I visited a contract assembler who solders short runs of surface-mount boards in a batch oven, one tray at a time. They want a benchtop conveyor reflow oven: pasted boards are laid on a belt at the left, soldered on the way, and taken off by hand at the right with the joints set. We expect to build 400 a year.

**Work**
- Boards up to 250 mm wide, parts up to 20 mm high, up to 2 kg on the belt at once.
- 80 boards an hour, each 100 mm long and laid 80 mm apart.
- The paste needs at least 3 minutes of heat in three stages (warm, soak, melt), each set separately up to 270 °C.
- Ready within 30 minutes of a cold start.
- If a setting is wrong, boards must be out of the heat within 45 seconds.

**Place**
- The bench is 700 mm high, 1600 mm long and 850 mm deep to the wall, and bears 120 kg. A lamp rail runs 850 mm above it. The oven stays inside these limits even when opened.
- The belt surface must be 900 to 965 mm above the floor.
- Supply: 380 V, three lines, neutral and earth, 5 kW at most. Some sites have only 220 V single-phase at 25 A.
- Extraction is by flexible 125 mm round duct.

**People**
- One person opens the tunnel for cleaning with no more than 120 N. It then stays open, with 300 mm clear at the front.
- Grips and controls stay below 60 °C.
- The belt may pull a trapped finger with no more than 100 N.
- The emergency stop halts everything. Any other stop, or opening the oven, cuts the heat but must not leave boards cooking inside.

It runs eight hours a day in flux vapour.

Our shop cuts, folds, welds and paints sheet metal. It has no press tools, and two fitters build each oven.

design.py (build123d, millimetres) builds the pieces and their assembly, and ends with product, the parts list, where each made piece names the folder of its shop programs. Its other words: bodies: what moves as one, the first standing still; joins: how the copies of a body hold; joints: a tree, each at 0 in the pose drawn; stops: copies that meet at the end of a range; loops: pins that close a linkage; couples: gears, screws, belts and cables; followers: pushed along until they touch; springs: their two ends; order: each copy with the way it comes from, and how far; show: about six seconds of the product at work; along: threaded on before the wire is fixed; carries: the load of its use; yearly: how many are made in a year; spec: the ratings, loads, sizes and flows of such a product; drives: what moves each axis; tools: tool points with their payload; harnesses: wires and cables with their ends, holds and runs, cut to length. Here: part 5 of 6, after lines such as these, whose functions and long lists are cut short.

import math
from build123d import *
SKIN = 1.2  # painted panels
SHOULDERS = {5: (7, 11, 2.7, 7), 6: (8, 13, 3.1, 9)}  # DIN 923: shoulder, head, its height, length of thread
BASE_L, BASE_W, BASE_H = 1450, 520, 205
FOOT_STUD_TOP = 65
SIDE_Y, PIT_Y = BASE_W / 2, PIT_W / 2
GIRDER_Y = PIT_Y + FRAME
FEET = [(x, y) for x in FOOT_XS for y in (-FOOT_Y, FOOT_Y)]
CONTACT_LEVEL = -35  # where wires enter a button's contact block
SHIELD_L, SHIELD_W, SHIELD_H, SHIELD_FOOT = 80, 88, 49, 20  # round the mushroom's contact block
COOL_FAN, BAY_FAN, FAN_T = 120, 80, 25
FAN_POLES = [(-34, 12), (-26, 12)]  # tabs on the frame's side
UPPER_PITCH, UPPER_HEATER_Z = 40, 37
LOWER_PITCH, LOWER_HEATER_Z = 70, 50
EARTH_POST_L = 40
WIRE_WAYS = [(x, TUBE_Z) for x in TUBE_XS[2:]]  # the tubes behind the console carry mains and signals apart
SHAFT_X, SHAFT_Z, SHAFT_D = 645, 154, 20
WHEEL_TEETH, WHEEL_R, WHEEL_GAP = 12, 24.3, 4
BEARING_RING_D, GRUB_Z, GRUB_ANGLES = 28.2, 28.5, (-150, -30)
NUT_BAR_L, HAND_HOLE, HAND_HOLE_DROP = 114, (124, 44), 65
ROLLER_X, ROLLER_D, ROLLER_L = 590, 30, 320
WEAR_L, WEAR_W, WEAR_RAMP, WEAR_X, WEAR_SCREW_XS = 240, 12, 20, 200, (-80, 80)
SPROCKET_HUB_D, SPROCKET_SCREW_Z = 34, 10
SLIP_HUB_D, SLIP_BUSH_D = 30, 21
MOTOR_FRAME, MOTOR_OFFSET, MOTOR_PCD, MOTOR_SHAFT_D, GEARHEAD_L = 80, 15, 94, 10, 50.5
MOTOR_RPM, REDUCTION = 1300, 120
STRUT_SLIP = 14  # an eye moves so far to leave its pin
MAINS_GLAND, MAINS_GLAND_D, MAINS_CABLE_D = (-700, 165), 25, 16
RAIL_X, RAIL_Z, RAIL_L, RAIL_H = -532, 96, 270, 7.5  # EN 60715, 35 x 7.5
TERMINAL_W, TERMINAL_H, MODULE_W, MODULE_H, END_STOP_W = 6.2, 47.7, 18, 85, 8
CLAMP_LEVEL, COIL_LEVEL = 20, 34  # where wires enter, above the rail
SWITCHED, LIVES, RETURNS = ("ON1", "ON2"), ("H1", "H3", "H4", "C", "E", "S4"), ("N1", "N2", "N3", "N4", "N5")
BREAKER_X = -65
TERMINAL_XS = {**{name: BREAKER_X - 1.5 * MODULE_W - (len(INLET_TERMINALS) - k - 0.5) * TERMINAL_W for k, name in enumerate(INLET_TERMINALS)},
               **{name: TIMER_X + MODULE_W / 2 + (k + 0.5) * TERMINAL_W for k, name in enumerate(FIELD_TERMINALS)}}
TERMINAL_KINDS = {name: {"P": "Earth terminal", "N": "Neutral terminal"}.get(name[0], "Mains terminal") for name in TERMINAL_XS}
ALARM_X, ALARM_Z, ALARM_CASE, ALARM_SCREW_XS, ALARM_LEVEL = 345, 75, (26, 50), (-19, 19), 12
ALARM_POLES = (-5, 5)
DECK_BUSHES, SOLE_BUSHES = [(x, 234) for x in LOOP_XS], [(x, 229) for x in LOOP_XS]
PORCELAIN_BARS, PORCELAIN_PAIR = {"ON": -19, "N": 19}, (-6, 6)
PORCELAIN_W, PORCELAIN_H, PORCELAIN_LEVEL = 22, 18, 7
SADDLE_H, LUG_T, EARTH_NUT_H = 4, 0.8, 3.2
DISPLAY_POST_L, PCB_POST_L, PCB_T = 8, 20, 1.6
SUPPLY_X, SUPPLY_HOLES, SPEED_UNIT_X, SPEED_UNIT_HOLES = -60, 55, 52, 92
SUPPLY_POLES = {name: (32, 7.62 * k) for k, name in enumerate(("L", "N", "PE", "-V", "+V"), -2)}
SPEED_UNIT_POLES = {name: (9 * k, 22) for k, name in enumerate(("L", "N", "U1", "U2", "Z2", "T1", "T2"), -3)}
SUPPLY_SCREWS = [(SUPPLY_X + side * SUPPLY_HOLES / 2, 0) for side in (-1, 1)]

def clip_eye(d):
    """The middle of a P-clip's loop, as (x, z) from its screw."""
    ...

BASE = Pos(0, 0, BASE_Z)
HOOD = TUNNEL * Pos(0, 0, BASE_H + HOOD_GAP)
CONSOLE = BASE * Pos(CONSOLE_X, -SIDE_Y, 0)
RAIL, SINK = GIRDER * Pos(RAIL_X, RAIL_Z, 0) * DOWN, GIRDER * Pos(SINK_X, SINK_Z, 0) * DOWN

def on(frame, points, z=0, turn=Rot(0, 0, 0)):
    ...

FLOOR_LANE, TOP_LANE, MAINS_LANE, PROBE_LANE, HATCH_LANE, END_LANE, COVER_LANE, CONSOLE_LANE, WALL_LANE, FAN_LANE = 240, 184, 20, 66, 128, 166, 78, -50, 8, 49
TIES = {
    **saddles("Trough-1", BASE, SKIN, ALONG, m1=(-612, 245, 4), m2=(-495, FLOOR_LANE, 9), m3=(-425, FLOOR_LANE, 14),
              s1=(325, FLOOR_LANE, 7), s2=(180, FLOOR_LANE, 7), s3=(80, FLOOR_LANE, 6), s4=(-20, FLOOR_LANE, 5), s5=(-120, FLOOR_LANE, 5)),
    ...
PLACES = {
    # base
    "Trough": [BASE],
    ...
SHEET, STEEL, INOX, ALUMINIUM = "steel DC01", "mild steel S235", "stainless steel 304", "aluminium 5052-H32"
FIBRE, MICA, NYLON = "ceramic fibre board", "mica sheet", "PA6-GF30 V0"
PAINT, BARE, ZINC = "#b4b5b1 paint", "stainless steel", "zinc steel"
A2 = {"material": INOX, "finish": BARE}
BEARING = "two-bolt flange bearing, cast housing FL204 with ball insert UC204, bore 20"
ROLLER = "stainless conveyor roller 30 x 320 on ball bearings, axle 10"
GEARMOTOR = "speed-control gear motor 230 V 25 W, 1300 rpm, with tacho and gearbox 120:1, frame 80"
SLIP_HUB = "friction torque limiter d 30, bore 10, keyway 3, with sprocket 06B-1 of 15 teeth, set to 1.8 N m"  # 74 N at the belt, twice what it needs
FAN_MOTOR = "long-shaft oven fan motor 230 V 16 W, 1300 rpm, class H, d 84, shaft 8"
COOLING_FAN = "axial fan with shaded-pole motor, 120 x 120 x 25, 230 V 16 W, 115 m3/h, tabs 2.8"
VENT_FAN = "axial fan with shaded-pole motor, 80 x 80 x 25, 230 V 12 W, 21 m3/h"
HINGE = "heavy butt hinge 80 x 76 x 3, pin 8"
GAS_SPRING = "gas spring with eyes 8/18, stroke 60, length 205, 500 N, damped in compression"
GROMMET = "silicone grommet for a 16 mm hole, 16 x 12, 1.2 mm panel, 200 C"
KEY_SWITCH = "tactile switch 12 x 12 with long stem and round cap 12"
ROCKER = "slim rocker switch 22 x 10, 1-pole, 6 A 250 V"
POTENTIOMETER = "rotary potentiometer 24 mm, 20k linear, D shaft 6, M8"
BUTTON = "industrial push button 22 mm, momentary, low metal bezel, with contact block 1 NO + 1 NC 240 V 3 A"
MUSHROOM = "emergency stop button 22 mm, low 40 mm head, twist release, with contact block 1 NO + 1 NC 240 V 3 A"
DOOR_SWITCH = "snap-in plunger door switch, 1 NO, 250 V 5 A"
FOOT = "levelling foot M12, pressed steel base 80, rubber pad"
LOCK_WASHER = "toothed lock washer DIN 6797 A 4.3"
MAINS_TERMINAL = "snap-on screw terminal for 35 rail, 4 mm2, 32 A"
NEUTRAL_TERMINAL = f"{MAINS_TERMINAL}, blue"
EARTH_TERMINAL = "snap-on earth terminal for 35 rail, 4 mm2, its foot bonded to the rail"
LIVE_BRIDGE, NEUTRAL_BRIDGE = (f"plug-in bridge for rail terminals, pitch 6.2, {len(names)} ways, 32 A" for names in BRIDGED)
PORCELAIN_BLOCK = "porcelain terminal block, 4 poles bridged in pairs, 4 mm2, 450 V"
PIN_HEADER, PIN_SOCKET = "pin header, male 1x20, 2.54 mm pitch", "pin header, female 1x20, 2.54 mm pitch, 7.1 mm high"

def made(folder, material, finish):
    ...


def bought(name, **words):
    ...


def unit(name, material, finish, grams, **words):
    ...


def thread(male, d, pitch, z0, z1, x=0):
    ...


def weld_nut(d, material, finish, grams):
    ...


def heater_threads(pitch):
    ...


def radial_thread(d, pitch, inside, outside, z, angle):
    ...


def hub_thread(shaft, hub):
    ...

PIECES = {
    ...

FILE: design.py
    "Foot": unit(FOOT, STEEL, "chrome", 190, threads=[thread(True, 12, 1.75, 25, FOOT_STUD_TOP)]),
    "Foot pad": unit(FOOT, "rubber NBR", "black rubber", 20),
    "Foot locknut": bought("ISO4032 M12"),
    "Post": made("post", INOX, BARE),
    "Take-up lug": made("take_up_lug", STEEL, PAINT),
    "Rod anchor": made("rod_anchor", INOX, BARE),
    "Infeed plate": made("infeed_plate", INOX, BARE),
    "Bearing weld nut": weld_nut(10, STEEL, PAINT, 9),
    "Motor weld nut": weld_nut(6, STEEL, PAINT, 3),
    "Base clinch nut": bought("CLINCH M4"),
    "Girder clinch nut": bought("CLINCH M4"),
    "Mains panel": made("mains_panel", SHEET, PAINT),
    "Relay panel": made("relay_panel", SHEET, PAINT),
    "Drive panel": made("drive_panel", SHEET, PAINT),
    "Panel washer": unit(LOCK_WASHER, STEEL, ZINC, 0.2),
    "Panel screw": bought("ISO7045 M4x8"),
    "Drive shaft": made("drive_shaft", "stainless steel 303", BARE),
    "Idler shaft": made("idler_shaft", "stainless steel 303", BARE),
    "Belt wheel": made("belt_wheel", "PPS-GF40", "#ddd6c8 plastic"),
    "Wheel set screw": bought("ISO4026 M5x10"),
    "Bearing housing": unit(BEARING, "cast iron", "#24463f paint", 388),
    "Bearing inner ring": unit(BEARING, "bearing steel 100Cr6", "bright steel", 72, threads=[radial_thread(6, 1, SHAFT_D, BEARING_RING_D, GRUB_Z, angle) for angle in GRUB_ANGLES]),
    "Bearing grub screw": bought("ISO4026 M6x6"),
    "Bearing washer": bought("ISO7089 M10"),
    "Bearing bolt": bought("ISO4017 M10x25"),
    "Nut bar": made("nut_bar", STEEL, ZINC),
    "Take-up screw": bought("ISO4017 M6x40"),
    "Take-up locknut": bought("ISO4032 M6"),
    "Return roller": unit(ROLLER, INOX, BARE, 330),
    "Roller axle": unit(ROLLER, STEEL, ZINC, 230),
    "Axle screw": bought("ISO4762 M5x16"),
    "Guide screw": bought("ISO4762 M5x60"),
    "Guide locknut": bought("ISO4035 M5"),
    "Guide washer": bought("ISO7089 M5"),
    "Roller spring": made("roller_spring", "spring steel", "bright steel"),
    "Guide sleeve": made("guide_sleeve", INOX, BARE),
    "Wear strip": made("wear_strip", "PTFE", "white plastic"),
    "Wear strip screw": bought("TAPPING 3.5x9.5"),
    "Tray ledge": made("tray_ledge", SHEET, PAINT),
    "Ledge clinch nut": bought("CLINCH M4"),
    "Drip tray": made("drip_tray", SHEET, PAINT),
    "Tray screw": bought("ISO7045 M4x6"),
    "Support rod": made("support_rod", INOX, BARE),
    "Wire belt": unit("wire mesh conveyor belt 300 wide, pitch 12.7, wire 1.4, spliced endless", INOX, BARE, 1050),
    "Motor plate": made("motor_plate", STEEL, ZINC),
    "Gearmotor": unit(GEARMOTOR, "aluminium A380", "#70757c paint", 2450),
    "Gearmotor shaft": unit(GEARMOTOR, "steel C45", "bright steel", 32),
    "Gearmotor washer": bought("ISO7089 M5"),
    "Gearmotor screw": bought("ISO4762 M5x60"),
    "Motor plate washer": bought("ISO7089 M6"),
    "Motor plate screw": bought("ISO4762 M6x16"),
    "Motor key": unit("parallel key DIN6885 A 3 x 3 x 16", "steel C45", "bright steel", 1),
    "Shaft key": unit("parallel key DIN6885 A 6 x 6 x 16", "steel C45", "bright steel", 4),
    "Motor sprocket": unit(SLIP_HUB, "steel C45", "blackened steel", 45),
    "Slip hub": unit(SLIP_HUB, "steel C45", ZINC, 100, threads=[hub_thread(MOTOR_SHAFT_D, SLIP_HUB_D)]),
    "Shaft sprocket": unit("sprocket 06B-1, 15 teeth, bore 20, keyway 6, short hub", "steel C45", "blackened steel", 115, threads=[hub_thread(SHAFT_D, SPROCKET_HUB_D)]),
    "Sprocket set screw": bought("ISO4026 M5x6"),
    "Chain": unit("maintenance-free roller chain 06B-1 with oil-filled sintered bushes, simplex, 46 pitches", "steel C45", "blackened steel", 180),
    "Guard post": made("guard_post", STEEL, PAINT),
    "Chain guard": made("chain_guard", SHEET, PAINT),
    "Guard screw": bought("ISO4762 M5x10"),
    "Floor insulation": made("floor_insulation", FIBRE, "white"),
    "Lower front insulation": made("lower_front_insulation", FIBRE, "white"),
    "Lower rear insulation": made("lower_rear_insulation", FIBRE, "white"),
    "Lower end insulation": made("lower_end_insulation", FIBRE, "white"),
    "Lower liner": made("lower_liner", INOX, BARE),
    "Lower zone box": made("lower_zone_box", INOX, BARE),
    "Lower heater rest": made("lower_heater_rest", INOX, BARE),
    "Lower heater": unit("tubular heating element 220 V 800 W, still air, six legs 350 x 290, M14, tabs 6.3", "stainless steel 321", "blackened steel", 560,
                         threads=heater_threads(LOWER_PITCH)),
    "Lower air plate": made("lower_air_plate", INOX, BARE),
    "Liner washer": unit("stainless shim washer DIN 988, 7 x 13 x 1", INOX, BARE, 0.7),
    "Liner screw": unit("shoulder screw DIN 923 M5 x 3, stainless", INOX, BARE, 4, threads=[thread(True, 5, 0.8, 0, -SHOULDERS[5][3])]),
    "Earth post": unit("hexagon standoff M4 x 40, male and female, stainless", INOX, BARE, 13, threads=[thread(True, 4, 0.7, 0, -8), thread(False, 4, 0.7, EARTH_POST_L, EARTH_POST_L - 10)]),
    "Earth post washer": unit(f"{LOCK_WASHER}, stainless", INOX, BARE, 0.2),
    "Earth post nut": bought("ISO4032 M4", **A2),
    "Earth post screw": bought("ISO7045 M4x8", **A2),
    "Heater nut": bought("ISO4035 M14x1.5", **A2),
    "Thermocouple": unit("sheathed thermocouple type K, 3 x 100, compression fitting M8x1, glass-braid cable", INOX, BARE, 21, threads=[thread(True, 8, 1, 0, -8)]),
    "Thermocouple nut": bought("ISO4035 M8x1", **A2),
    "Air thermocouple": unit("sheathed oven thermocouple type K, 3 x 70, two-hole flange, glass-braid cable", INOX, BARE, 12),
    "Thermocouple screw": bought("TAPPING 3.5x6.5", **A2),
    "Thermal cut-out": unit("ceramic thermal cut-out 320 C, opens when hot, 250 V 10 A, M4 stud", "ceramic steatite", "white", 9, threads=[thread(True, 4, 0.7, 0, -6)]),
    "Cut-out nut": bought("ISO4032 M4", **A2),
    "Air plate nut": weld_nut(4, INOX, BARE, 1.5),
    "Air plate screw": bought("ISO7045 M4x6", **A2),
    "Hood skin": made("hood_skin", SHEET, PAINT),
    "Hood entry end": made("hood_entry_end", SHEET, PAINT),
    "Hood exit end": made("hood_exit_end", SHEET, PAINT),
    "Hood beam": made("hood_beam", STEEL, PAINT),
    "Hood rib": made("hood_rib", STEEL, PAINT),
    "Liner hanger": made("liner_hanger", INOX, BARE),
    "Hood clinch nut": bought("CLINCH M4"),
    "Hood panel": made("hood_panel", SHEET, PAINT),
    "Hood panel washer": unit(LOCK_WASHER, STEEL, ZINC, 0.2),
    "Hood panel screw": bought("ISO7045 M4x8"),
    "Pull": unit("snap-in recessed pull 110 x 45", "ABS", "#2f8fc0 plastic", 28),
    "Cover top": made("cover_top", SHEET, PAINT),
    "Cover front": made("cover_front", SHEET, PAINT),
    "Cover back": made("cover_back", SHEET, PAINT),
    "Stack": made("stack", SHEET, PAINT),
    "Flue collar": made("flue_collar", STEEL, PAINT),
    "Cover washer": unit(LOCK_WASHER, STEEL, ZINC, 0.2),
    "Cover screw": bought("ISO7045 M4x8"),
    "Curtain": made("curtain", "fabric", "dark grey"),  # vermiculite-coated glass cloth for 550 C
    "Curtain clamp": made("curtain_clamp", INOX, BARE),
    "Mouth frame": made("mouth_frame", INOX, BARE),
    "Mouth pad": made("mouth_pad", MICA, "grey"),
    "Curtain washer": unit("conical spring washer DIN 6796, 3.2 x 7 x 0.6, stainless", "stainless spring steel 301", BARE, 0.15),
    "Curtain screw": bought("ISO7045 M3x10", **A2),
    "Hood buffer": unit("push-in silicone bumper 12 x 3, for a 6 hole in 1.2 mm sheet", "silicone", "black rubber", 0.5),
    "Hood seal": unit("woven glass-fibre tadpole sealing tape, tail 10, hollow bulb 12 on a knitted wire core, 550 C", "glass fibre fabric", "dark grey", 45),
    "Seal strip": made("seal_strip", INOX, BARE),
    "Seal rivet": bought("RIVET 2x2.3", **A2),
    "Upper liner": made("upper_liner", INOX, BARE),
    "Upper zone box": made("upper_zone_box", INOX, BARE),
    "Bulkhead": made("bulkhead", INOX, BARE),
    "Partition": made("partition", INOX, BARE),
    "Flue": made("flue", INOX, BARE),
    "Flue cap": made("flue_cap", INOX, BARE),
    "Flue lagging": unit("knitted glass-fibre lagging sleeve, bore 48, wall 6, 130 long, 550 C", "glass fibre fabric", "white", 41),
    "Shaft sleeve": made("shaft_sleeve", INOX, BARE),
    "Roof insulation": made("roof_insulation", FIBRE, "white"),
    "Upper front insulation": made("upper_front_insulation", FIBRE, "white"),
    "Upper rear insulation": made("upper_rear_insulation", FIBRE, "white"),
    "Upper end insulation": made("upper_end_insulation", FIBRE, "white"),
    "Insulation washer": unit("large washer 4.3 x 25 x 1", INOX, BARE, 4),
    "Insulation screw": bought("TAPPING 3.5x32", **A2),
    "Upper heater": unit("tubular heating element 220 V 900 W, moving air, six legs 200 x 290, M14, tabs 6.3", "stainless steel 321", "blackened steel", 530,
                         threads=heater_threads(UPPER_PITCH)),
    "Upper air plate": made("upper_air_plate", INOX, BARE),
    "Upper heater rest": made("upper_heater_rest", INOX, BARE),
    "Fan motor": unit(FAN_MOTOR, STEEL, ZINC, 1000),
    "Fan motor shaft": unit(FAN_MOTOR, INOX, "bright steel", 90),
    "Fan motor washer": unit(LOCK_WASHER, STEEL, ZINC, 0.2),
    "Fan motor screw": bought("ISO7045 M4x8"),
    "Impeller": made("impeller", INOX, BARE),
    "Impeller hub": made("impeller_hub", INOX, BARE),
    "Impeller set screw": bought("ISO4026 M5x12", **A2),
    "Impeller locknut": bought("ISO4035 M5", **A2),
    "Run capacitor": unit("fan capacitor 1.2 uF 450 V with lug, 105 C", "PBT-GF30 V0", "black plastic", 18),
    "Hood terminal block": unit(PORCELAIN_BLOCK, "porcelain", "white", 32),
    "Hood terminal bar": unit(PORCELAIN_BLOCK, "brass C260", "brass", 8),
    "Deck stud": bought("STUD M4x12"),
    "Deck nut": bought("ISO4032 M4"),
    "Canopy": made("canopy", SHEET, PAINT),
    "Canopy stud": bought("STUD M4x8"),
    "Canopy washer": unit(LOCK_WASHER, STEEL, ZINC, 0.2),
    "Canopy nut": bought("ISO4032 M4"),
    "Cooling fan": unit(COOLING_FAN, "aluminium A380", "black paint", 220),
    "Cooling fan rotor": unit(COOLING_FAN, "PBT-GF30 V0", "black plastic", 130),
    "Fan washer": unit(LOCK_WASHER, STEEL, ZINC, 0.2),
    "Fan guard": unit("wire finger guard for fan 120", STEEL, "chrome", 40),
    "Fan stud": bought("STUD M4x38", finish=PAINT),
    "Air baffle": made("air_baffle", INOX, BARE),
    "Lead cover": made("lead_cover", INOX, BARE),
    "Fan nut": bought("ISO10511 M4"),
    "Hinge base leaf": unit(HINGE, STEEL, ZINC, 130),
    "Hinge hood leaf": unit(HINGE, STEEL, ZINC, 85),
    "Hinge plate": made("hinge_plate", STEEL, PAINT),
    "Hinge screw": bought("ISO4762 M6x12"),
    "Base strut lug": made("base_strut_lug", STEEL, PAINT),
    "Hood strut lug": made("hood_strut_lug", STEEL, PAINT),
    "Strut pin": made("strut_pin", "free-cutting steel 11SMnPb30", ZINC),
    "Strut pin nut": bought("ISO4032 M8"),
    "Strut clip": bought("DIN6799 6"),
    "Gas spring rod": unit(GAS_SPRING, "steel C45", "chrome", 56),
    "Gas spring tube": unit(GAS_SPRING, STEEL, "black paint", 88),
    "Stay plate": made("stay_plate", STEEL, PAINT),
    "Hood stay": made("hood_stay", INOX, BARE),
    "Stay spacer": unit("spacer ring 8.2 x 14 x 4, brass", "brass C360", "brass", 3.4),
    "Stay screw": unit("shoulder screw DIN 923 M6 x 8, with locking patch", STEEL, ZINC, 8, threads=[thread(True, 6, 1, 0, -SHOULDERS[6][3])]),
    "Console shell": made("console_shell", SHEET, PAINT),
    "Left cheek": made("left_cheek", SHEET, PAINT),
    "Right cheek": made("right_cheek", SHEET, PAINT),
    "Console screw": bought("ISO7045 M4x8"),
    "Console panel": made("console_panel", SHEET, PAINT),
    "Console clinch nut": bought("CLINCH M3"),
    "Console panel washer": unit("toothed lock washer DIN 6797 A 3.2", STEEL, ZINC, 0.1),
    "Console panel screw": bought("ISO7045 M3x6"),
    "Display bush": unit("tapped weld stud ISO 13918 IT, M2.5, 5 x 8", STEEL, PAINT, 1, threads=[thread(False, 2.5, 0.45, -DISPLAY_POST_L, 6 - DISPLAY_POST_L)]),
    "Display": unit("graphic LCD module 12864, 128 x 64 dots, 93 x 70, 5 V", "FR4", "#2b3342 plastic", 70),
    "Display header": unit(PIN_HEADER, "PBT-GF30 V0", "black plastic", 0.5),
    "Header pin": unit(PIN_HEADER, "brass C260", "brass", 0.04),
    "Display screw": bought("ISO7045 M2.5x6"),
    "Board bush": unit("tapped weld stud ISO 13918 IT, M3, 5 x 20", STEEL, PAINT, 3, threads=[thread(False, 3, 0.5, -PCB_POST_L, 6 - PCB_POST_L)]),
    "Controller board": made("controller_board", "FR4", "green"),
    "Board screw": bought("ISO7045 M3x6"),
    "Display socket": unit(PIN_SOCKET, "PBT-GF30 V0", "black plastic", 1.2),
    "Socket contact": unit(PIN_SOCKET, "brass C260", "brass", 0.04),
    "Key switch": unit(KEY_SWITCH, NYLON, "black plastic", 1),
    "Blue key": unit(KEY_SWITCH, "ABS", "#2c5c94 plastic", 1),
    "Red key": unit(KEY_SWITCH, "ABS", "#a3201e plastic", 1),
    "Rocker switch": unit(ROCKER, NYLON, "black plastic", 2.5),
    "Zone rocker": unit(ROCKER, NYLON, "#7c1a26 plastic", 0.5),
    "Potentiometer": unit(POTENTIOMETER, STEEL, ZINC, 14, threads=[thread(True, 8, 0.75, 0, 7)]),
    "Potentiometer shaft": unit(POTENTIOMETER, "aluminium 6061-T6", "aluminium", 2),
    "Potentiometer nut": bought("ISO4035 M8x0.75"),
    "Speed knob": unit("fluted control knob 25 with skirt 31, for shaft 6 mm D", "ABS", "black plastic", 7),
    "Button body": unit(BUTTON, "zinc", "aluminium", 25, threads=[thread(True, 22, 1.5, 0, -14)]),
    "Green button": unit(BUTTON, "PC", "#2f9463 plastic", 3),
    "Red button": unit(BUTTON, "PC", "#b51f3c plastic", 3),
    "Stop body": unit(MUSHROOM, "zinc", "aluminium", 30, threads=[thread(True, 22, 1.5, 0, -14)]),
    "Stop mushroom": unit(MUSHROOM, NYLON, "#c4161c plastic", 14),
    "Contact block": unit(BUTTON, NYLON, "grey plastic", 30, threads=[thread(False, 22, 1.5, 0, -14)]),
    "Stop contact block": unit(MUSHROOM, NYLON, "grey plastic", 30, threads=[thread(False, 22, 1.5, 0, -14)]),
    "Stop shield": made("stop_shield", ALUMINIUM, "aluminium"),
    "Shield stud": unit("weld stud M4 x 8, ISO 13918 PT, steel 4.8, copper plated", STEEL, "copper plated steel", 0.8, threads=[thread(True, 4, 0.7, 2, 8)]),
    "Shield nut": unit("serrated flange nut M4, class 8, zinc plated", STEEL, ZINC, 1.5, threads=[thread(False, 4, 0.7, 0, 4.6)]),
    "Shield bush": unit(GROMMET, "silicone", "black rubber", 1.2, flexible=True),
    "Gear plate": made("gear_plate", "galvanised steel DX51D", ZINC),
    "Gear plate screw": bought("ISO7045 M4x8"),
    "Gear clinch nut": bought("CLINCH M4"),
    "Power supply": unit("enclosed power supply 12 V 25 W, 2.1 A, 78 x 51 x 28", ALUMINIUM, "aluminium", 170,
                         threads=[thread(False, 3, 0.5, 0, 4, x - SUPPLY_X) for x, _ in SUPPLY_SCREWS]),
    "Supply screw": bought("ISO7045 M3x4"),
    "Speed unit": unit("speed controller for AC gear motor, 230 V, tacho feedback, with run capacitor, lowest speed set to 160 rpm", "ABS V0", "black plastic", 190),
    "Speed unit screw": bought("ISO7045 M4x8"),
    "Rail": unit("mounting rail EN 60715 35 x 7.5, 270 long", STEEL, ZINC, 93),
    "Rail screw": bought("ISO7045 M4x6"),
    "Mains terminal": unit(MAINS_TERMINAL, NYLON, "light grey plastic", 4),
    "Mains terminal bar": unit(MAINS_TERMINAL, "brass C260", "brass", 5),
    "Neutral terminal": unit(NEUTRAL_TERMINAL, NYLON, "#2f62b5 plastic", 4),
    "Neutral terminal bar": unit(NEUTRAL_TERMINAL, "brass C260", "brass", 5),
    "Earth terminal": unit(EARTH_TERMINAL, NYLON, "#86b52f plastic", 4),
    "Earth terminal bar": unit(EARTH_TERMINAL, "brass C260", "brass", 10),
    "Live bridge": unit(LIVE_BRIDGE, "copper", "copper", 1.8),
    "Live bridge cap": unit(LIVE_BRIDGE, NYLON, "red plastic", 0.2),
    "Neutral bridge": unit(NEUTRAL_BRIDGE, "copper", "copper", 4.5),
    "Neutral bridge cap": unit(NEUTRAL_BRIDGE, NYLON, "#2f62b5 plastic", 0.5),
    "End stop": unit("end stop for 35 rail, 8 wide", NYLON, "grey plastic", 7),
    "Main breaker": unit("circuit breaker 3-pole C10 400 V", NYLON, "light grey plastic", 330),
    "Control breaker": unit("circuit breaker 1-pole C2 230 V", NYLON, "light grey plastic", 110),
    "Contactor": unit("modular contactor 4 NO 25 A, coil 230 V AC", NYLON, "light grey plastic", 230),
    "Run-on timer": unit("modular off-delay timer relay 230 V with control input, 1 NO 16 A, set to 30 minutes", NYLON, "light grey plastic", 65),
    "Alarm relay": unit("relay in a flanged case with screw clamps, coil 12 V DC 0.4 W, 1 NO 250 V 8 A", NYLON, "light grey plastic", 35),
    "Alarm relay screw": bought("ISO7045 M4x8"),
    "Heat sink": made("heat_sink", "aluminium 6063-T6", "aluminium"),
    "Heat sink screw": bought("ISO7045 M4x8"),
    "Solid state relay": unit("zero-crossing solid state relay, 25 A 380 V AC, input 3 to 32 V DC, 45 x 60", "PBT-GF30 V0", "black plastic", 103),
    "Relay screw": bought("ISO7045 M4x8"),
    "Bay fan": unit(VENT_FAN, "aluminium A380", "black paint", 160),
    "Bay fan rotor": unit(VENT_FAN, "PBT-GF30 V0", "black plastic", 80),
    "Mains gland": unit("cable gland M25 x 1.5, cable 9 to 17 mm, nylon", "PA6", "black plastic", 18, threads=[thread(True, 25, 1.5, 0, -10)]),
    "Gland nut": unit("gland locknut M25 x 1.5, nylon", "PA6", "black plastic", 3, threads=[thread(False, 25, 1.5, 0, 6)]),
    "Earth stud": bought("STUD M4x15"),
    "Earth nut": bought("ISO4032 M4"),
    "Earth washer": unit(LOCK_WASHER, STEEL, ZINC, 0.2),
    "Earth locknut": bought("ISO4032 M4"),
    "Tube bush": unit("snap bush for a 19 hole in 1.5 mm sheet", "PA6", "black plastic", 1),
    "Canopy bush": unit(GROMMET, "silicone", "black rubber", 1.2, flexible=True),
    "Console bush": unit("snap bush for a 19 hole in 1.2 mm sheet", "PA6", "black plastic", 1),
    "Cable bush": unit("snap bush for a 30 hole in 1.2 mm sheet", "PA6", "black plastic", 2),
    "Hood bush": unit("snap bush for a 38 hole in 1.2 mm sheet", "PA6", "black plastic", 2),
    "Tie saddle": unit("weld-on cable tie saddle 30 x 10 x 4", STEEL, PAINT, 2.2),
    "Mains clip": unit("rubber-lined loop strap to DIN 3016 for 12 mm, band 12, M5", STEEL, ZINC, 7),
    "Probe clip": unit("rubber-lined loop strap to DIN 3016 for 7 mm, band 12, M5", STEEL, ZINC, 5),
    "Clip screw": bought("ISO4762 M5x10"),
    "Hood switch": unit(DOOR_SWITCH, NYLON, "black plastic", 10),
    "Hood switch plunger": unit(DOOR_SWITCH, NYLON, "white plastic", 1),
    "Work board": unit("pasted circuit board 100 x 160", "FR4", "green", 52, prop=True),
}


def every(*names):
    return [f"{name}-{k + 1}" for name in names for k in range(len(PLACES[name]))]


def some(name, first, last):
    return every(name)[first - 1:last]


def place_of(copy):
    name, _, number = copy.rpartition("-")
    return PLACES[name][int(number) - 1]


def axis_of(copy, way=(0, 0, 1)):
    place = place_of(copy)
    return [round(v, 6) for v in (place * Pos(*way)).position - place.position]


def joined(copies, other, how):
    return [[copy, other, how] for copy in copies]


def paired(copies, others, how):
    return [[copy, other, how] for copy, other in zip(copies, others)]


def joint(name, kind, carrier, copy, way=(0, 0, 1), **words):
    """Moves the body of the same name about or along an axis of that copy."""
    return {"name": name, "type": kind, "on": carrier, "moves": name, "at": list(place_of(copy).position), "axis": axis_of(copy, way), **words}


def put(copies, *moves):
    """One step; the moves lead from the place outward."""
    return [{"put": copies, "path": list(moves)} if moves else {"put": copies}]


def fit(copies, travel, way=(0, 0, 1)):
    """Copies that go in along an axis of their own; one step for each direction."""
    steps = {}
    for copy in copies:
        steps.setdefault(tuple(math.copysign(1, travel) * v + 0.0 for v in axis_of(copy, way)), []).append(copy)
    return [{"put": group, "from": list(side), "travel": abs(travel)} for side, group in steps.items()]


def group(name, steps, *moves):
    return [{"group": name, "steps": steps}, *put(["@" + name], *moves)]


def bearing(k, *moves):
    return group(f"bearing {k}", put([f"Bearing housing-{k}", f"Bearing inner ring-{k}"]) + fit(some("Bearing grub screw", 2 * k - 1, 2 * k), 30), *moves)


BOX_NUTS = {box: some("Air plate nut", 4 * k + 1, 4 * k + 4) for k, box in enumerate(every("Lower zone box", "Upper zone box"))}


def zone_boxes(name, move):
    return [step for box in every(name) for step in group(box.lower(), put([box]) + fit(BOX_NUTS[box], 10), move)]


def earth_post(k):
    return fit([f"Earth post-{k}"], 110) + fit([f"Earth post washer-{k}"], 20) + fit([f"Earth post nut-{k}"], 20)


def saddles_on(sheet):
    return [copy for copy, (other, _, _) in zip(every("Tie saddle"), TIES.values()) if other == sheet]


TERMINALS = {name: copy for kind in sorted(set(TERMINAL_KINDS.values())) for name, copy in zip([name for name in TERMINAL_XS if TERMINAL_KINDS[name] == kind], every(kind))}
TERMINAL_BARS = {name: copy.replace("-", " bar-") for name, copy in TERMINALS.items()}
RAIL_DEVICES = [*zip(TERMINALS.values(), TERMINAL_BARS.values()), *zip(every("Main breaker", "Control breaker", "Contactor", "Run-on timer", "End stop"))]
FACE_IN = Vector(axis_of("Display-1", (0, 0, -1)))
LIFT, DROP, OUT_BACK = (0, 0, 260), (0, 0, -220), (0, 90, 0)

BASE_STEPS = [
    *put(["Trough-1"]),
    *fit(every("Base clinch nut"), 10),
    *fit(saddles_on("Trough-1"), 20),
    *fit(some("Hinge plate", 1, 2), 80),
    *group("inner frame", [
        *put(["Rear inner wall-1"]),
        *fit(every("Girder clinch nut", "Guard post", "Motor weld nut") + some("Bearing weld nut", 3, 4) + some("Post", 9, 10) + saddles_on("Rear inner wall-1"), 20),
        *put(every("Base strut lug"), (0, 40, 0)),
        *put(every("Cross tube"), (0, -40, 0)),
        *fit(saddles_on("Cross tube-4"), 20),
        *group("casing", put(["Chamber casing-1"]) + fit(some("Post", 1, 4), 150) + put(["Rod anchor-1"], (-40, 0, 0)) + put(["Infeed plate-1"], (-40, 0, 0)), (0, -10, 0), LIFT),
        *put(["Front inner wall-1"], (0, -60, 0)),
        *fit(some("Bearing weld nut", 1, 2), 20),
        *put([*some("Post", 5, 8), *every("Take-up lug"), "Stay plate-1"], LIFT),
        *[step for k in (1, 2) for step in group(f"ledge {k}", put([f"Tray ledge-{k}"]) + fit(some("Ledge clinch nut", 2 * k - 1, 2 * k), 10), LIFT)],
    ], (BASE_L, 0, 0)),
    *[step for k, (x, _) in enumerate(FEET, 1) for step in group(f"foot seat {k}", put([f"Foot plate-{k}"]) + fit([f"Foot weld nut-{k}"], 30), (0, 0, 10), (x / 2, 0, 0))],
    *fit(["Earth stud-1"], -20),
    *fit(every("End wall"), 40, (1, 0, 0)),
    *[step for k in range(1, 5) for step in group(f"foot {k}", put([f"Foot-{k}", f"Foot pad-{k}"]) + fit([f"Foot locknut-{k}"], -50), (0, 0, -40))],
    *fit(some("Tube bush", 1, 4), 90),
    *put(["Tube bush-5"], (0, 20, 0), (40, 30, 0), LIFT),
    *fit(every("Console bush") + some("Cable bush", 1, 4), 20),
    *put(some("Wear strip", 1, 2), (ROLLER_X + WEAR_X, 0, 0), LIFT),
    *put(some("Wear strip", 3, 4), (ROLLER_X - WEAR_X, 0, 0), LIFT),
    *fit(every("Wear strip screw"), 20),
    *group("gearmotor", put(["Motor plate-1"]) + put(["Gearmotor-1", "Gearmotor shaft-1"], (0, -50, 0))
           + fit(every("Gearmotor washer"), 150) + fit(every("Gearmotor screw"), 150), (0, 230, 0)),  # with threadlocker
    *fit(every("Motor plate washer"), 90),
    *fit(every("Motor plate screw"), 90),
    *put(["Return roller-1", "Roller axle-1"], (25, 0, 0), LIFT),
    *fit(every("Axle screw"), 30),
    *put(some("Strut pin", 1, 2), (90, 0, 0), (0, 0, 20), OUT_BACK),
    *put(some("Strut pin nut", 1, 2), (-90, 0, 0), (0, 0, 20), OUT_BACK),
]

LOWER_STEPS = [
    *put(["Floor insulation-1"], LIFT),
    *group("lower liner", [
        *put(["Lower liner-1"]),
        *zone_boxes("Lower zone box", LIFT),
        *put(every("Lower heater rest"), LIFT),
        *fit(["Lower front insulation-1", "Lower rear insulation-1"], 40, (0, 1, 0)),
        *fit(every("Lower end insulation"), 40, (1, 0, 0)),
        *fit(some("Insulation washer", 1, 10), 20),
        *fit(some("Insulation screw", 1, 10), 40),
    ], LIFT),
    *fit(some("Liner washer", 1, 4), 150),
    *fit(some("Liner screw", 1, 4), 150),
    *put(every("Lower heater"), (0, -37, 0), LIFT),
    *fit(some("Heater nut", 1, 4), 110),
    *fit(every("Thermocouple"), 200),
    *fit(every("Thermocouple nut"), 110),
    *fit(some("Thermal cut-out", 1, 2), 110),
    *fit(some("Cut-out nut", 1, 2), 20),
    *earth_post(1),
    *put(every("Lower air plate"), LIFT),
    *fit(some("Air plate screw", 1, 8), 60),  # all threads in the tunnel get anti-seize paste
]

CONVEYOR_STEPS = [
    *put(["Nut bar-1"], (0, -12, 0), (0, 0, -HAND_HOLE_DROP), (0, 60, 0), LIFT),
    *put(["Nut bar-2"], (0, 20, 0), (70, 0, 0), OUT_BACK),
    *fit(every("Guide locknut"), 30),
    *put(["Return roller-2", "Roller axle-2"], (-25, 0, 0), LIFT),
    *fit(some("Guide washer", 1, 2), 30),
    *fit(every("Roller spring"), 30),
    *fit(every("Guide sleeve"), 40),
    *fit(some("Guide washer", 3, 4), 30),
    *fit(every("Guide screw"), 70),
    *group("idler", [
        *put(["Idler shaft-1"]),
        *[step for wheel in some("Belt wheel", 8, 14) for step in fit([wheel], 360)],
        *fit(some("Wheel set screw", 8, 14), 20),  # the set screws of wheels and sprockets get threadlocker
        *bearing(3, (0, -50, 0)),
        *bearing(4, (0, 50, 0)),
    ], LIFT),
    *fit(some("Bearing washer", 5, 8), 30),
    *fit(some("Bearing bolt", 5, 8), 40),
    *[step for k, side in ((1, 1), (2, -1))
      for step in group(f"take-up {k}", put([f"Take-up screw-{k}"]) + fit([f"Take-up locknut-{k}"], -40), (24, 0, 0), (0, side * 10, 0), LIFT)],
    *bearing(1, LIFT),
    *bearing(2, LIFT),
    *fit(some("Bearing washer", 1, 4), 30),
    *fit(some("Bearing bolt", 1, 4), 40),
    *put(some("Belt wheel", 1, 7), LIFT),
    *fit(["Drive shaft-1"], -470),
    *fit(some("Wheel set screw", 1, 7), 20),
    *put(["Drip tray-1"], (6, 0, 0), LIFT),
    *fit(every("Tray screw"), 30),
    *put(every("Support rod"), LIFT),
    *fit(["Motor key-1", "Shaft key-1"], 10, (1, 0, 0)),
    *group("motor sprocket", put(["Slip hub-1", "Motor sprocket-1"]) + fit(["Sprocket set screw-1"], 20), OUT_BACK),
    *group("shaft sprocket", put(["Shaft sprocket-1"]) + fit(["Sprocket set screw-2"], 20), OUT_BACK),
    {"put": ["Chain-1"], "in_place": "threaded"},
    *put(["Chain guard-1"], (0, 16, 0), (0, 0, -14), OUT_BACK),
    *fit(every("Guard screw"), 60),
    {"put": ["Wire belt-1"], "in_place": "threaded"},
]

UPPER_LINER_STEPS = [
    *put(["Upper liner-1"]),
    *fit(every("Flue", "Shaft sleeve"), 40),
    *put(every("Partition", "Bulkhead"), DROP),
    *zone_boxes("Upper zone box", DROP),
    *put(every("Hood seal"), DROP),
    *put(every("Seal strip"), DROP),
    *put(every("Seal rivet"), DROP),
    *fit(["Upper front insulation-1", "Upper rear insulation-1"], 40, (0, 1, 0)),
    *fit(every("Upper end insulation"), 40, (1, 0, 0)),
    *fit(some("Insulation washer", 11, 20), 20),
    *fit(some("Insulation screw", 11, 20), 40),
    *put(["Roof insulation-1"], LIFT),
    *put(every("Flue lagging"), LIFT),
]

HOOD_STEPS = [
    *put(["Hood skin-1"]),
    *fit(every("Hood clinch nut", "Shield stud") + saddles_on("Hood skin-1"), 10),
    *fit(["Earth stud-2", *every("Deck stud")], -20),
    *fit(some("Hinge plate", 3, 4), 80),
    *put(every("Hood strut lug"), (0, -80, 0)),
    *put(every("Hood beam"), DROP),
    *put(every("Liner hanger"), DROP),
    *fit(["Hood entry end-1", "Hood exit end-1"], 40, (1, 0, 0)),
    *fit(every("Canopy stud"), -20),
    *put(every("Hood rib"), (-20, 0, 0), DROP),
    *fit(saddles_on("Hood exit end-1"), 20),
    *put(["Stay plate-2"], (20, -30, 0), DROP),
    *fit([*every("Pull"), "Stop body-1", "Stop mushroom-1", "Canopy bush-1", "Cable bush-5", *every("Hood bush")], 40),
    *fit(["Stop contact block-1"], -30),
    *fit(["Earth nut-2"], 18),
    *group("stop shield", put(["Stop shield-1"]) + fit(["Shield bush-1"], 40), Vector(axis_of("Shield stud-1")) * SHIELD_H, (-60, 0, 0), (0, 40, 0), DROP),  # it hangs on the loom while the contacts are wired
    *fit(every("Shield nut"), 60),
    *put(some("Strut pin", 3, 4), (20, 0, 0), DROP),
    *put(some("Strut pin nut", 3, 4), (-20, 0, 0), DROP),
    *group("upper liner", UPPER_LINER_STEPS, (0, 0, -300)),
    *fit(some("Liner washer", 5, 8), 150),
    *fit(some("Liner screw", 5, 8), 150),
    *[step for k in range(1, 4) for step in put([f"Fan motor-{k}", f"Fan motor shaft-{k}"], LIFT)],
    *fit(every("Fan motor washer"), 60),
    *fit(every("Fan motor screw"), 60),
    *[step for k in range(1, 4) for step in group(f"impeller {k}", put([f"Impeller hub-{k}"]) + fit([f"Impeller-{k}"], 20), DROP)],
    *fit(every("Impeller set screw"), 20),
    *fit(every("Impeller locknut"), 20),
    *put(every("Upper heater"), (0, -37, 0), DROP),
    *fit(some("Heater nut", 5, 10), 110),
    *fit(some("Thermal cut-out", 3, 5), 110),
    *fit(some("Cut-out nut", 3, 5), 20),
    *earth_post(2),
    *[step for k in range(1, 4) for step in group(f"air plate {k}", put([f"Upper air plate-{k}"]) + fit([f"Upper heater rest-{k}"], 20), DROP)],
    *fit(some("Air plate screw", 9, 20), 40),
    *put(every("Air thermocouple"), (0, -45, 0), DROP),
    *fit(every("Thermocouple screw"), 20),
    *put(every("Mouth pad"), DROP),
    *put(every("Curtain"), DROP),
    *[step for k in (1, 2) for step in group(f"mouth {k}", put([f"Mouth frame-{k}"]) + fit([f"Curtain clamp-{k}"], 20), DROP)],
    *fit(every("Curtain washer"), 20),
    *fit(every("Curtain screw"), 20),
    *fit(every("Run capacitor"), 60),
    *fit(every("Hood terminal block", "Hood terminal bar"), 60),
    *fit(every("Deck nut"), 60),
    *group("canopy", [
        *put(["Canopy-1"]),
        *fit(some("Fan stud", 1, 8), -40),
        *[step for k in (1, 2) for step in fit([f"Cooling fan-{k}", f"Cooling fan rotor-{k}"], -60)],
        *fit(some("Fan washer", 1, 8), 40),
        *fit(every("Fan guard"), -40),
        *fit(some("Fan nut", 5, 8), 40),
    ], (40, 0, 0)),
    *fit(every("Canopy washer"), 20),
    *fit(every("Canopy nut"), 20),
    *group("baffle", put(["Air baffle-1"]) + fit(["Lead cover-1"], -20, (1, 0, 0)), Vector(axis_of("Air baffle-1")) * -60),
    *fit(some("Fan nut", 1, 4), 60),
]

COVER_STEPS = [
    *group("cover", put(["Cover top-1"]) + fit(every("Flue collar"), 20) + fit(every("Stack"), 20) + put(["Cover front-1"], (0, -20, 0)) + put(["Cover back-1"], (0, 20, 0)), LIFT),
    *fit(every("Cover washer"), 80),
    *fit(every("Cover screw"), 80),
    *put(every("Flue cap"), LIFT),
]

HINGE_STEPS = [
    *fit(every("Hood buffer"), 20),
    *fit(["Hood switch-1", "Hood switch plunger-1"], 50),  # plugged above the deck, then snapped in
    *[step for k in (1, 2) for step in put([f"Gas spring rod-{k}", f"Gas spring tube-{k}"], (STRUT_SLIP, 0, 0), LIFT)],
    {"group": "hood", "steps": HOOD_STEPS},
    {"put": ["@hood"], "path": [LIFT], "aside": dict.fromkeys(every("Gas spring rod", "Gas spring tube"), (STRUT_SLIP, 0, 0))},
    *[step for k in (1, 2) for step in put([f"Hinge base leaf-{k}", f"Hinge hood leaf-{k}"], OUT_BACK)],
    *fit(every("Hinge screw"), 30),
    *fit(every("Strut clip"), -12, (1, 0, 0)),
    *fit(every("Stay spacer"), 20),
    *put(["Hood stay-1"], (-2, 0, 0), LIFT),
    *fit(every("Stay screw"), 20),
]

ELECTRIC_STEPS = [
    *fit(["Mains gland-1"], 30),
    *put(["Gland nut-1"], (0, -15, 0), (90, 0, 0), OUT_BACK),
    *group("relays", put(["Heat sink-1"]) + fit(every("Solid state relay"), 20) + fit(every("Relay screw"), 40), OUT_BACK),
    *fit(every("Heat sink screw"), 90),
    *fit(["Alarm relay-1"], 90),
    *fit(every("Alarm relay screw"), 90),
    *fit(["Rail-1"], 90),
    *fit(every("Rail screw"), 90),
    *[step for device in RAIL_DEVICES for step in fit(device, 90)],
    *fit(every("Live bridge", "Live bridge cap"), 40),
    *fit(every("Neutral bridge", "Neutral bridge cap"), 40),
    *put(["Earth nut-1"], (0, 0, 24), (45, 0, 0), OUT_BACK),
    *group("gear plate", [
        *put(["Gear plate-1"]),
        *fit(every("Gear clinch nut"), 10),
        *fit(some("Earth stud", 3, 4), -20),
        *fit(["Power supply-1", "Speed unit-1", *some("Earth nut", 3, 4)], 60),
        *fit(every("Supply screw", "Speed unit screw"), 60),
    ], (0, -40, 0)),
    *fit(every("Gear plate screw"), 60),
]

CONSOLE_STEPS = [
    *group("console", [
        *put(["Console shell-1"]),
        *fit(every("Console clinch nut"), 5),
        *fit(saddles_on("Console shell-1"), 10),
        *fit(["Earth stud-5"], -20),
        *fit(every("Display bush", "Board bush"), -30),
        *put(["Left cheek-1"], (-60, 0, 0)),
        *put(["Right cheek-1"], (60, 0, 0)),
        *fit(["Earth nut-5"], 18),
        *[step for pair in zip(every("Rocker switch", "Button body"), every("Zone rocker", "Green button", "Red button")) for step in fit(pair, 40)],
        *fit(every("Contact block"), -30),
        *fit(["Potentiometer-1", "Potentiometer shaft-1"], -30),
        *fit(["Potentiometer nut-1"], 30),
        *fit(["Speed knob-1"], 30),
        *group("display", put(["Display-1"]) + fit(every("Display header", "Header pin"), -10), FACE_IN * 30),
        *fit(every("Display screw"), 20),
        *group("controller", put(["Controller board-1"]) + fit(every("Display socket", "Socket contact"), 10)
               + [step for pair in zip(every("Key switch"), every("Blue key", "Red key")) for step in fit(pair, 10)], FACE_IN * 28, (-30, 0, 0), (0, 120, 0)),
        *fit(every("Board screw"), 12),
    ], (0, -80, 0)),
    *fit(every("Console screw"), 30),
]

CLOSING_STEPS = [
    *fit(every("Mains clip", "Probe clip"), 60),
    *fit(every("Clip screw"), 60),
    *[step for copy in some("Earth washer", 1, 5) + some("Earth locknut", 1, 5) for step in fit([copy], 24)],
    *fit(some("Earth post washer", 3, 4), 60),
    *fit(every("Earth post screw"), 60),
    *COVER_STEPS,
    *fit(["Console panel-1"], 20),
    *fit(every("Console panel washer"), 20),
    *fit(every("Console panel screw"), 20),
    *group("relay panel", [
        *put(["Relay panel-1"]),
        *fit([*some("Fan stud", 9, 12), "Earth stud-6"], -40),
        *fit(["Bay fan-1", "Bay fan rotor-1"], -40),
        *fit(some("Fan washer", 9, 12), 20),
        *fit([*some("Fan nut", 9, 12), "Earth nut-6"], 20),
        *fit(["Earth washer-6"], 20),
        *fit(["Earth locknut-6"], 20),
    ], OUT_BACK),
    *put(["Mains panel-1", "Drive panel-1", "Hood panel-1"], OUT_BACK),
    *fit(every("Panel washer", "Hood panel washer"), 20),
    *fit(every("Panel screw", "Hood panel screw"), 20),
]


def put_in(steps):
    return [copy for step in steps for copy in (put_in(step["steps"]) if "group" in step else step["put"]) if copy[0] != "@"]


ON_HOOD = {
    **{f"zone fan {k}": [f"{name}-{k}" for name in ("Fan motor shaft", "Impeller", "Impeller hub", "Impeller set screw", "Impeller locknut")] for k in (1, 2, 3)},
    **{f"cooling fan {k}": [f"Cooling fan rotor-{k}"] for k in (1, 2)},
    "emergency stop": ["Stop mushroom-1"],
}
SWITCHES = dict(zip(("upper 1 switch", "lower 1 switch", "upper 2 switch", "upper 3 switch", "lower 2 switch"), every("Zone rocker")))
KEY_CAPS = {f"key {k + 1}": cap for k, cap in enumerate(every("Blue key", "Red key"))}
SHAFT_SPEED = MOTOR_RPM / REDUCTION * 6  # degrees a second
DRIVE_TORQUE = 8  # N m, the gearbox's limit
FEED = math.radians(WHEEL_R)  # mm of belt a degree
INWARD = (0, 0, -1)


# ---------------------------------------------------------------- Wiring
# Supplies
#   Mains: 380/220 V, three lines, neutral and earth, 4.5 kW; cable 5 x 4 mm2, inlet terminals, breaker C10, contactor.
#   Control (C): 220 V, 1.2 A, from L3 through the breaker C2. Logic: 12 V, 0.25 A of the power supply's 2.1; the supply hangs on C,
#   so display and buzzer work through every stop.
# Stops
#   The mushroom lies between C and E, and cuts heat, belt and fans at once; only the start button brings them back.
#   E goes through the start button to HOLD, and through the off button to RUN.
#   The contactor's fourth pole keeps HOLD live from ON, so the heat stays on only while belt and fans have their supply.
#   Heat chain (S1 to S7), from RUN to the contactor's coil: hood switch, alarm relay, five cut-outs. Each drops the heaters alone, until the next start.
#   The controller holds the alarm relay in, and lets it go when a zone is 20 K over its setting and still rising, or a probe is broken.
#   The run-on timer has E on A1 and 15, and RUN on B1. It joins E to ON while RUN is live and for 30 minutes after, so belt and fans clear the boards and cool the chamber.
#   The start button sets it going even with the heat chain open.
# Loads
#   Heaters, zones 1 to 5: upper 1 and lower 1 on L1 (7.7 A), upper 2 and 3 on L2 (8.2 A), lower 2 on L3 (3.6 A); one solid-state relay each.
#   Zone fans (3 x 16 W, with capacitors) and cooling fans (2 x 16 W, on tabs): ON, by the hood loom and its porcelain block. Bay fan (12 W): ON.
#   Gearmotor (25 W): ON, speed unit with potentiometer and tacho, motor cable; no switch, which could stop the belt and leave the heat on. A stalled belt is not sensed yet.
# Signals
#   Five type K cables come to the controller; five outputs go through the zone rockers to the relays, and a sixth to the alarm relay.
# Earth: wires to studs in base, hood, gear plate, console and relay panel, and to a post on each liner; toothed washers bond covers, canopy and fans.
# Mains and signals have each their own lanes, cross tube and hinge loop.
# Wires that end on a heater, cut-out or liner are nickel-plated copper in mica and glass braid, for 450 C, with receptacles and lugs of nickel-plated steel.
# The others are silicone or PTFE, and the ties ETFE. Two wires in one clamp share a twin ferrule.

BASE_WIRED, CONSOLE_WIRED, WIRED = "Gear plate screw-4", "Board screw-8", "Console screw-4"  # the open base, the console on the bench, and what joins them


def spot(frame, *point):
    return [round(v, 3) for v in (frame * Pos(*point)).position]


def through(copy, *points):
    return [spot(place_of(copy), *point) for point in points]


def along_tube(frame):
    return [spot(frame, 0, k * PIT_Y / 2, 0) for k in range(-2, 2)]


def end(copy, by, out, pins):
    """Wire ends on a unit; out and the pins are in its own coordinates."""
    middle = sum(map(Vector, pins.values()), Vector()) / len(pins)
    return {"on": copy, "by": by, "at": spot(place_of(copy), *middle), "out": axis_of(copy, out), "pins": {name: spot(place_of(copy), *pin) for name, pin in pins.items()}}


def leads(copy, out, point, *names):
    """The unit's own wires, which leave its grommet in a ring."""
    ring = Plane(point, z_dir=out) * PolarLocations(0.4 * len(names), len(names))
    return end(copy, "lead", out, {name: tuple(place.position) for name, place in zip(names, ring)})


def lugs(copy, by, out, pins):
    """Rings or forks on screws that stand along the unit's z axis."""
    return {**end(copy, by, out, pins), "row": axis_of(copy)}


def clamps(side, *names):
    """In the bars of neighbouring rail terminals."""
    middle = names[len(names) // 2]
    return end(TERMINAL_BARS[middle], "ferrule", (0, side, 0), {name: (TERMINAL_XS[name] - TERMINAL_XS[middle], side * TERMINAL_H / 2, CLAMP_LEVEL) for name in names})


def poles(copy, side, pitch, names, coil=None):
    """None stands for a pole that this harness leaves alone; the coil's clamp is over the last pole."""
    places = [((k - (len(names) - 1) / 2) * pitch, side * MODULE_H / 2) for k in range(len(names))]
    pins = {name: (*place, CLAMP_LEVEL) for name, place in zip(names, places) if name}
    return end(copy, "ferrule", (0, side, 0), {**pins, coil: (*places[-1], COIL_LEVEL)} if coil else pins)


def earth_lug(k, out):
    return lugs(f"Earth stud-{k}", "ring M4", out, {"1": (0, 0, SKIN + EARTH_NUT_H)})


def heater_tab(copy, side):
    pitch = UPPER_PITCH if copy in every("Upper heater") else LOWER_PITCH
    return end(copy, "spade 6.3", (0, 0, 1), {"1": (side * 2.5 * pitch, 0, 29)})


def liner_lug(k):
    return lugs(f"Earth post-{k}", "ring M4", (0, ABOVE, 0), {"1": (0, 0, EARTH_POST_L)})


def cut_out_tabs(k):
    return end(f"Thermal cut-out-{k}", "spade 6.3", (0, 0, 1), {"1": (-5, 0, 18), "2": (5, 0, 18)})


def rocker_tabs(k):
    return end(f"Rocker switch-{k}", "spade 4.8", INWARD, {"1": (0, 0, -15), "2": (7, 0, -15)})


def contact(block, side):
    """The NO contact is on side -1 of its block, the NC contact on side 1."""
    return end(block, "ferrule", (side, 0, 0), {"1": (side * 10, -13, CONTACT_LEVEL), "2": (side * 10, 13, CONTACT_LEVEL)})


def relay_screws(k, side):
    by, names = {ABOVE: ("fork M4", "12"), BELOW: ("fork M3", "43")}[side]
    return lugs(f"Solid state relay-{k}", by, (0, side, 0), {name: (x, side * 22, 16) for name, x in zip(names, (-14, 14))})

def supply_screws(*names):
    return lugs("Power supply-1", "fork M3", (1, 0, 0), {name: (*SUPPLY_POLES[name], 15) for name in names})


def speed_unit_clamps(*names):
    return end("Speed unit-1", "ferrule", (0, -1, 0), {name: (SPEED_UNIT_POLES[name][0], -26, SPEED_UNIT_POLES[name][1]) for name in names})


def porcelain_clamps(side):
    """An end on each of the block's two bars."""
    pins = {str(k): (x, side * PORCELAIN_W / 2, PORCELAIN_LEVEL) for k, x in enumerate(PORCELAIN_PAIR, 1)}
    return {f"block {net}": end(bar, "ferrule", (0, side, 0), pins) for net, bar in zip(PORCELAIN_BARS, every("Hood terminal bar"))}


def bay_fan_tabs():
    return end("Bay fan-1", "spade 2.8", (-1, 0, 0), {name: (-BAY_FAN / 2, *point) for name, point in zip("LN", FAN_POLES)})


def alarm_clamps(side, *names):
    return end("Alarm relay-1", "ferrule", (0, side, 0), {name: (x, side * ALARM_CASE[1] / 2, ALARM_LEVEL) for name, x in zip(names, ALARM_POLES)})


def console_plug(way, **words):
    return {"by": "Mini-Fit 2x3", "at": spot(CONSOLE, -160, CONSOLE_LANE, 30), "out": [way, 0, 0], "row": [0, 1, 0], "after": WIRED, **words}


def fan_flags(k):
    """Insulated flag receptacles on a cooling fan's tabs; the wires leave downward."""
    return end(f"Cooling fan-{k}", "flag 2.8", INWARD, {name: (-COOL_FAN / 2 - 4, *point) for name, point in zip("LN", FAN_POLES)})


def socket(reference, **words):
    return {"board": "Controller board-1", "ref": reference, **words}


def tie(name):
    saddle = every("Tie saddle")[list(TIES).index(name)]
    return {"tie": saddle, "at": spot(place_of(saddle), 0, 0, SADDLE_H + TIES[name][2] / 2), "along": axis_of(saddle, (1, 0, 0))}


def clipped(copy, d):
    x, z = clip_eye(d)
    return {"by": copy, "at": spot(place_of(copy), x, 0, z), "along": axis_of(copy, (0, 1, 0))}


def breakout(at, along=(1, 0, 0)):
    return {"at": at, "along": list(along)}


def between(first, second):
    return breakout([(a + b) / 2 for a, b in zip(tie(first)["at"], tie(second)["at"])])


def later(step, stations):
    """Ends and holds that are closed at a later step than their harness is laid."""
    return {name: {**station, "after": step} for name, station in stations.items()}


def covered(cover, *via, **words):
    return {"via": list(via), "cover": cover, **words}


def hot(*via):
    """Glass-fibre sleeving, up to a liner."""
    return covered("white sleeve", *via)


def heat_chain(first, *pins):
    """Each two pins are a wire; the nets are counted on from the first."""
    return [[f"S{k}", a, b, CUT_OUT_WIRE, COIL_AMPS] for k, (a, b) in enumerate(zip(pins[::2], pins[1::2]), first)]


def chain(net, wire, amps, *pins):
    """One wire from each pin to the next."""
    return [[net, a, b, wire, amps] for a, b in zip(pins, pins[1:])]


def harness(name, ends, runs, wires, holds=(), after=BASE_WIRED, **words):
    """The ties that its runs name are among its holds."""
    stations = [item for run in runs for item in (run["via"] if isinstance(run, dict) else run) if isinstance(item, str)]
    return {"name": name, "after": after, "ends": ends, "holds": {**{item: tie(item) for item in stations if item in TIES}, **dict(holds)}, "runs": runs, "wires": wires, **words}


ABOVE, BELOW = -1, 1  # sides of what stands on the rail or the heat sink
LINES = {"L1": "brown", "L2": "black", "L3": "grey"}
UPPER_AMPS, LOWER_AMPS, CONTROL_AMPS, BELT_AMPS, FAN_AMPS, COIL_AMPS = 4.1, 3.6, 1.2, 0.3, 0.15, 0.05
LINE_AMPS = 2 * UPPER_AMPS
NEUTRAL_AMPS = 3 * UPPER_AMPS + 2 * LOWER_AMPS + CONTROL_AMPS  # on 220 V, with the lines bridged
SUPPLY_CORES = {"PE": ("green-yellow", 0), "N": ("blue", NEUTRAL_AMPS), **{line: (colour, LINE_AMPS) for line, colour in LINES.items()}}
HEATER_LIVE, HEATER_NEUTRAL, LINER_EARTH = (f"1.5 mm2 mica-glass {colour}" for colour in ("white", "blue", "green-yellow"))
CUT_OUT_WIRE, EARTH_WIRE = "0.75 mm2 mica-glass red", "1.5 mm2 silicone green-yellow"
CONTROL_LIVE, CONTROL_NEUTRAL = "0.75 mm2 silicone red", "0.75 mm2 silicone blue"
FAN_LIVE, FAN_NEUTRAL, FAN_WINDING = (f"0.5 mm2 PTFE {colour}" for colour in ("red", "blue", "yellow"))
ZONES, UPPER_HEATS, LOWER_HEATS = range(1, 6), (1, 3, 4), (2, 5)
ZONE_PROBES = dict(zip(UPPER_HEATS + LOWER_HEATS, every("Air thermocouple", "Thermocouple")))
MAINS_TUBE, SIGNAL_TUBE = (BASE * Pos(x, 0, z) for x, z in WIRE_WAYS)
MAINS_LOOP, PROBE_LOOP = on(HOOD, SOLE_BUSHES)

HARNESSES = [
    harness("Supply cable",
            ends={"site": {"by": "open", "at": spot(place_of("Mains gland-1"), 0, 0, 70), "out": [0, -1, 0]},
                  "jacket": {"by": "strip", "at": spot(place_of("Mains gland-1"), 0, 0, -12), "along": [0, -1, 0]},
                  "PE": clamps(ABOVE, "PE"), "N": clamps(ABOVE, "N"), "lines": clamps(ABOVE, *LINES)},
            holds={"gland": {"by": "Mains gland-1", "at": spot(place_of("Mains gland-1"), 0, 0, 18), "along": [0, -1, 0]}},
            runs=[["site", 52, "gland", 30, "jacket"], covered("sleeve", "jacket", 98, "lines"), covered("blue sleeve", "jacket", 92, "N"), ["jacket", 115, "PE"]],
            cables=[{"kind": "5x4 rubber cable", "d": MAINS_CABLE_D, "from": "site", "to": "jacket",
                     "cores": [[net, net, net, colour, amps] for net, (colour, amps) in SUPPLY_CORES.items()]}],
            wires=[[net, f"jacket.{net}", f"{'lines' if net in LINES else net}.{net}", f"4 mm2 {colour}", amps] for net, (colour, amps) in SUPPLY_CORES.items()]),
    harness("Base earth",
            ends={"inlet": clamps(BELOW, "PE"), "stud": earth_lug(1, (1, 0, 0))},
            runs=[["inlet", 80, "stud"]],
            wires=[["PE", "inlet.PE", "stud.1", "2.5 mm2 green-yellow", 0]]),
    harness("Breaker links",
            ends={"inlet": clamps(BELOW, *LINES), "breaker": poles("Main breaker-1", BELOW, MODULE_W, list(LINES))},
            runs=[["inlet", 90, spot(RAIL, BREAKER_X - 20, 72, RAIL_H + CLAMP_LEVEL), "breaker"]],
            wires=[[line, f"inlet.{line}", f"breaker.{line}", f"2.5 mm2 silicone {colour}", LINE_AMPS] for line, colour in LINES.items()]),
    harness("Contactor links",
            ends={"breaker": poles("Main breaker-1", ABOVE, MODULE_W, list(LINES)), "control": poles("Control breaker-1", ABOVE, MODULE_W, ["1"]),
                  "contactor": poles("Contactor-1", ABOVE, MODULE_W / 2, [*LINES, None])},
            holds={"y1": breakout(spot(RAIL, BREAKER_X + 22, -78, RAIL_H + CLAMP_LEVEL))},
            runs=[["breaker", 41, "y1", 54, "contactor"], ["y1", 36, "control"]],
            wires=[*[[f"{line}F", f"breaker.{line}", f"contactor.{line}", f"2.5 mm2 silicone {colour}", LINE_AMPS] for line, colour in LINES.items()],
                   ["L3F", "breaker.L3", "control.1", "2.5 mm2 silicone grey", CONTROL_AMPS]]),
    harness("Timer link",
            ends={"timer": poles("Run-on timer-1", ABOVE, MODULE_W / 2, ["18", None]), "field": clamps(ABOVE, "ON1"),
                  "contactor": poles("Contactor-1", ABOVE, MODULE_W / 2, [None, None, None, "7"])},
            runs=[["timer", 45, "field"], ["field", 65, "contactor"]],
            wires=chain("ON", CONTROL_LIVE, CONTROL_AMPS, "timer.18", "field.ON1", "contactor.7")),
    harness("Heater neutral",
            ends={"heater": heater_tab("Lower heater-1", -1), "field": clamps(ABOVE, "N1")},
            runs=[hot("heater", 34, "field")],
            wires=[["N", "heater.1", "field.N1", HEATER_NEUTRAL, LOWER_AMPS]]),
    harness("Base loom",
            ends={"inlet": clamps(BELOW, "N"), "control": poles("Control breaker-1", BELOW, MODULE_W, ["2"]),
                  "contactor": poles("Contactor-1", BELOW, MODULE_W / 2, [*LINES, "8"], "A2"), "timer": poles("Run-on timer-1", BELOW, MODULE_W / 2, ["B1", "15"], "A2"),
                  "switched": clamps(BELOW, *SWITCHED), "lives": clamps(BELOW, *LIVES), "earths": clamps(BELOW, "PE1", "PE2"), "returns": clamps(BELOW, *RETURNS),
                  "bay fan": bay_fan_tabs(), **{f"relay {k}": relay_screws(k, ABOVE) for k in ZONES}, "alarm": alarm_clamps(ABOVE, "11", "14"),
                  "heater 2": heater_tab("Lower heater-1", 1), "heater 5": heater_tab("Lower heater-2", -1), "neutral 5": heater_tab("Lower heater-2", 1),
                  "cut-out 2": cut_out_tabs(1), "cut-out 5": cut_out_tabs(2), "liner earth": liner_lug(1),
                  "hood switch": end("Hood switch-1", "spade 4.8", INWARD, {"1": (-6, 0, -30), "2": (6, 0, -30)}),
                  "console": console_plug(-1, mates="Console loom.plug"), "supply": supply_screws("L", "N", "PE"), "speed": speed_unit_clamps("L", "N"),
                  "plate earth": earth_lug(3, (-1, 0, 0)), "panel earth": earth_lug(6, (-1, 0, 0)), **later(WIRED, {"console earth": earth_lug(5, (1, 0, 0))})},
            holds={"y1": between("m2", "m3"), "y2": between("m7", "m8"), "y3": between("m8", "m9"),
                   "y4": breakout(spot(MAINS_TUBE, 0, -SIDE_Y - 12, 0), (0, -1, 0)), "y5": breakout(spot(MAINS_TUBE, 0, GIRDER_Y + 8, 0), (0, -1, 0))},
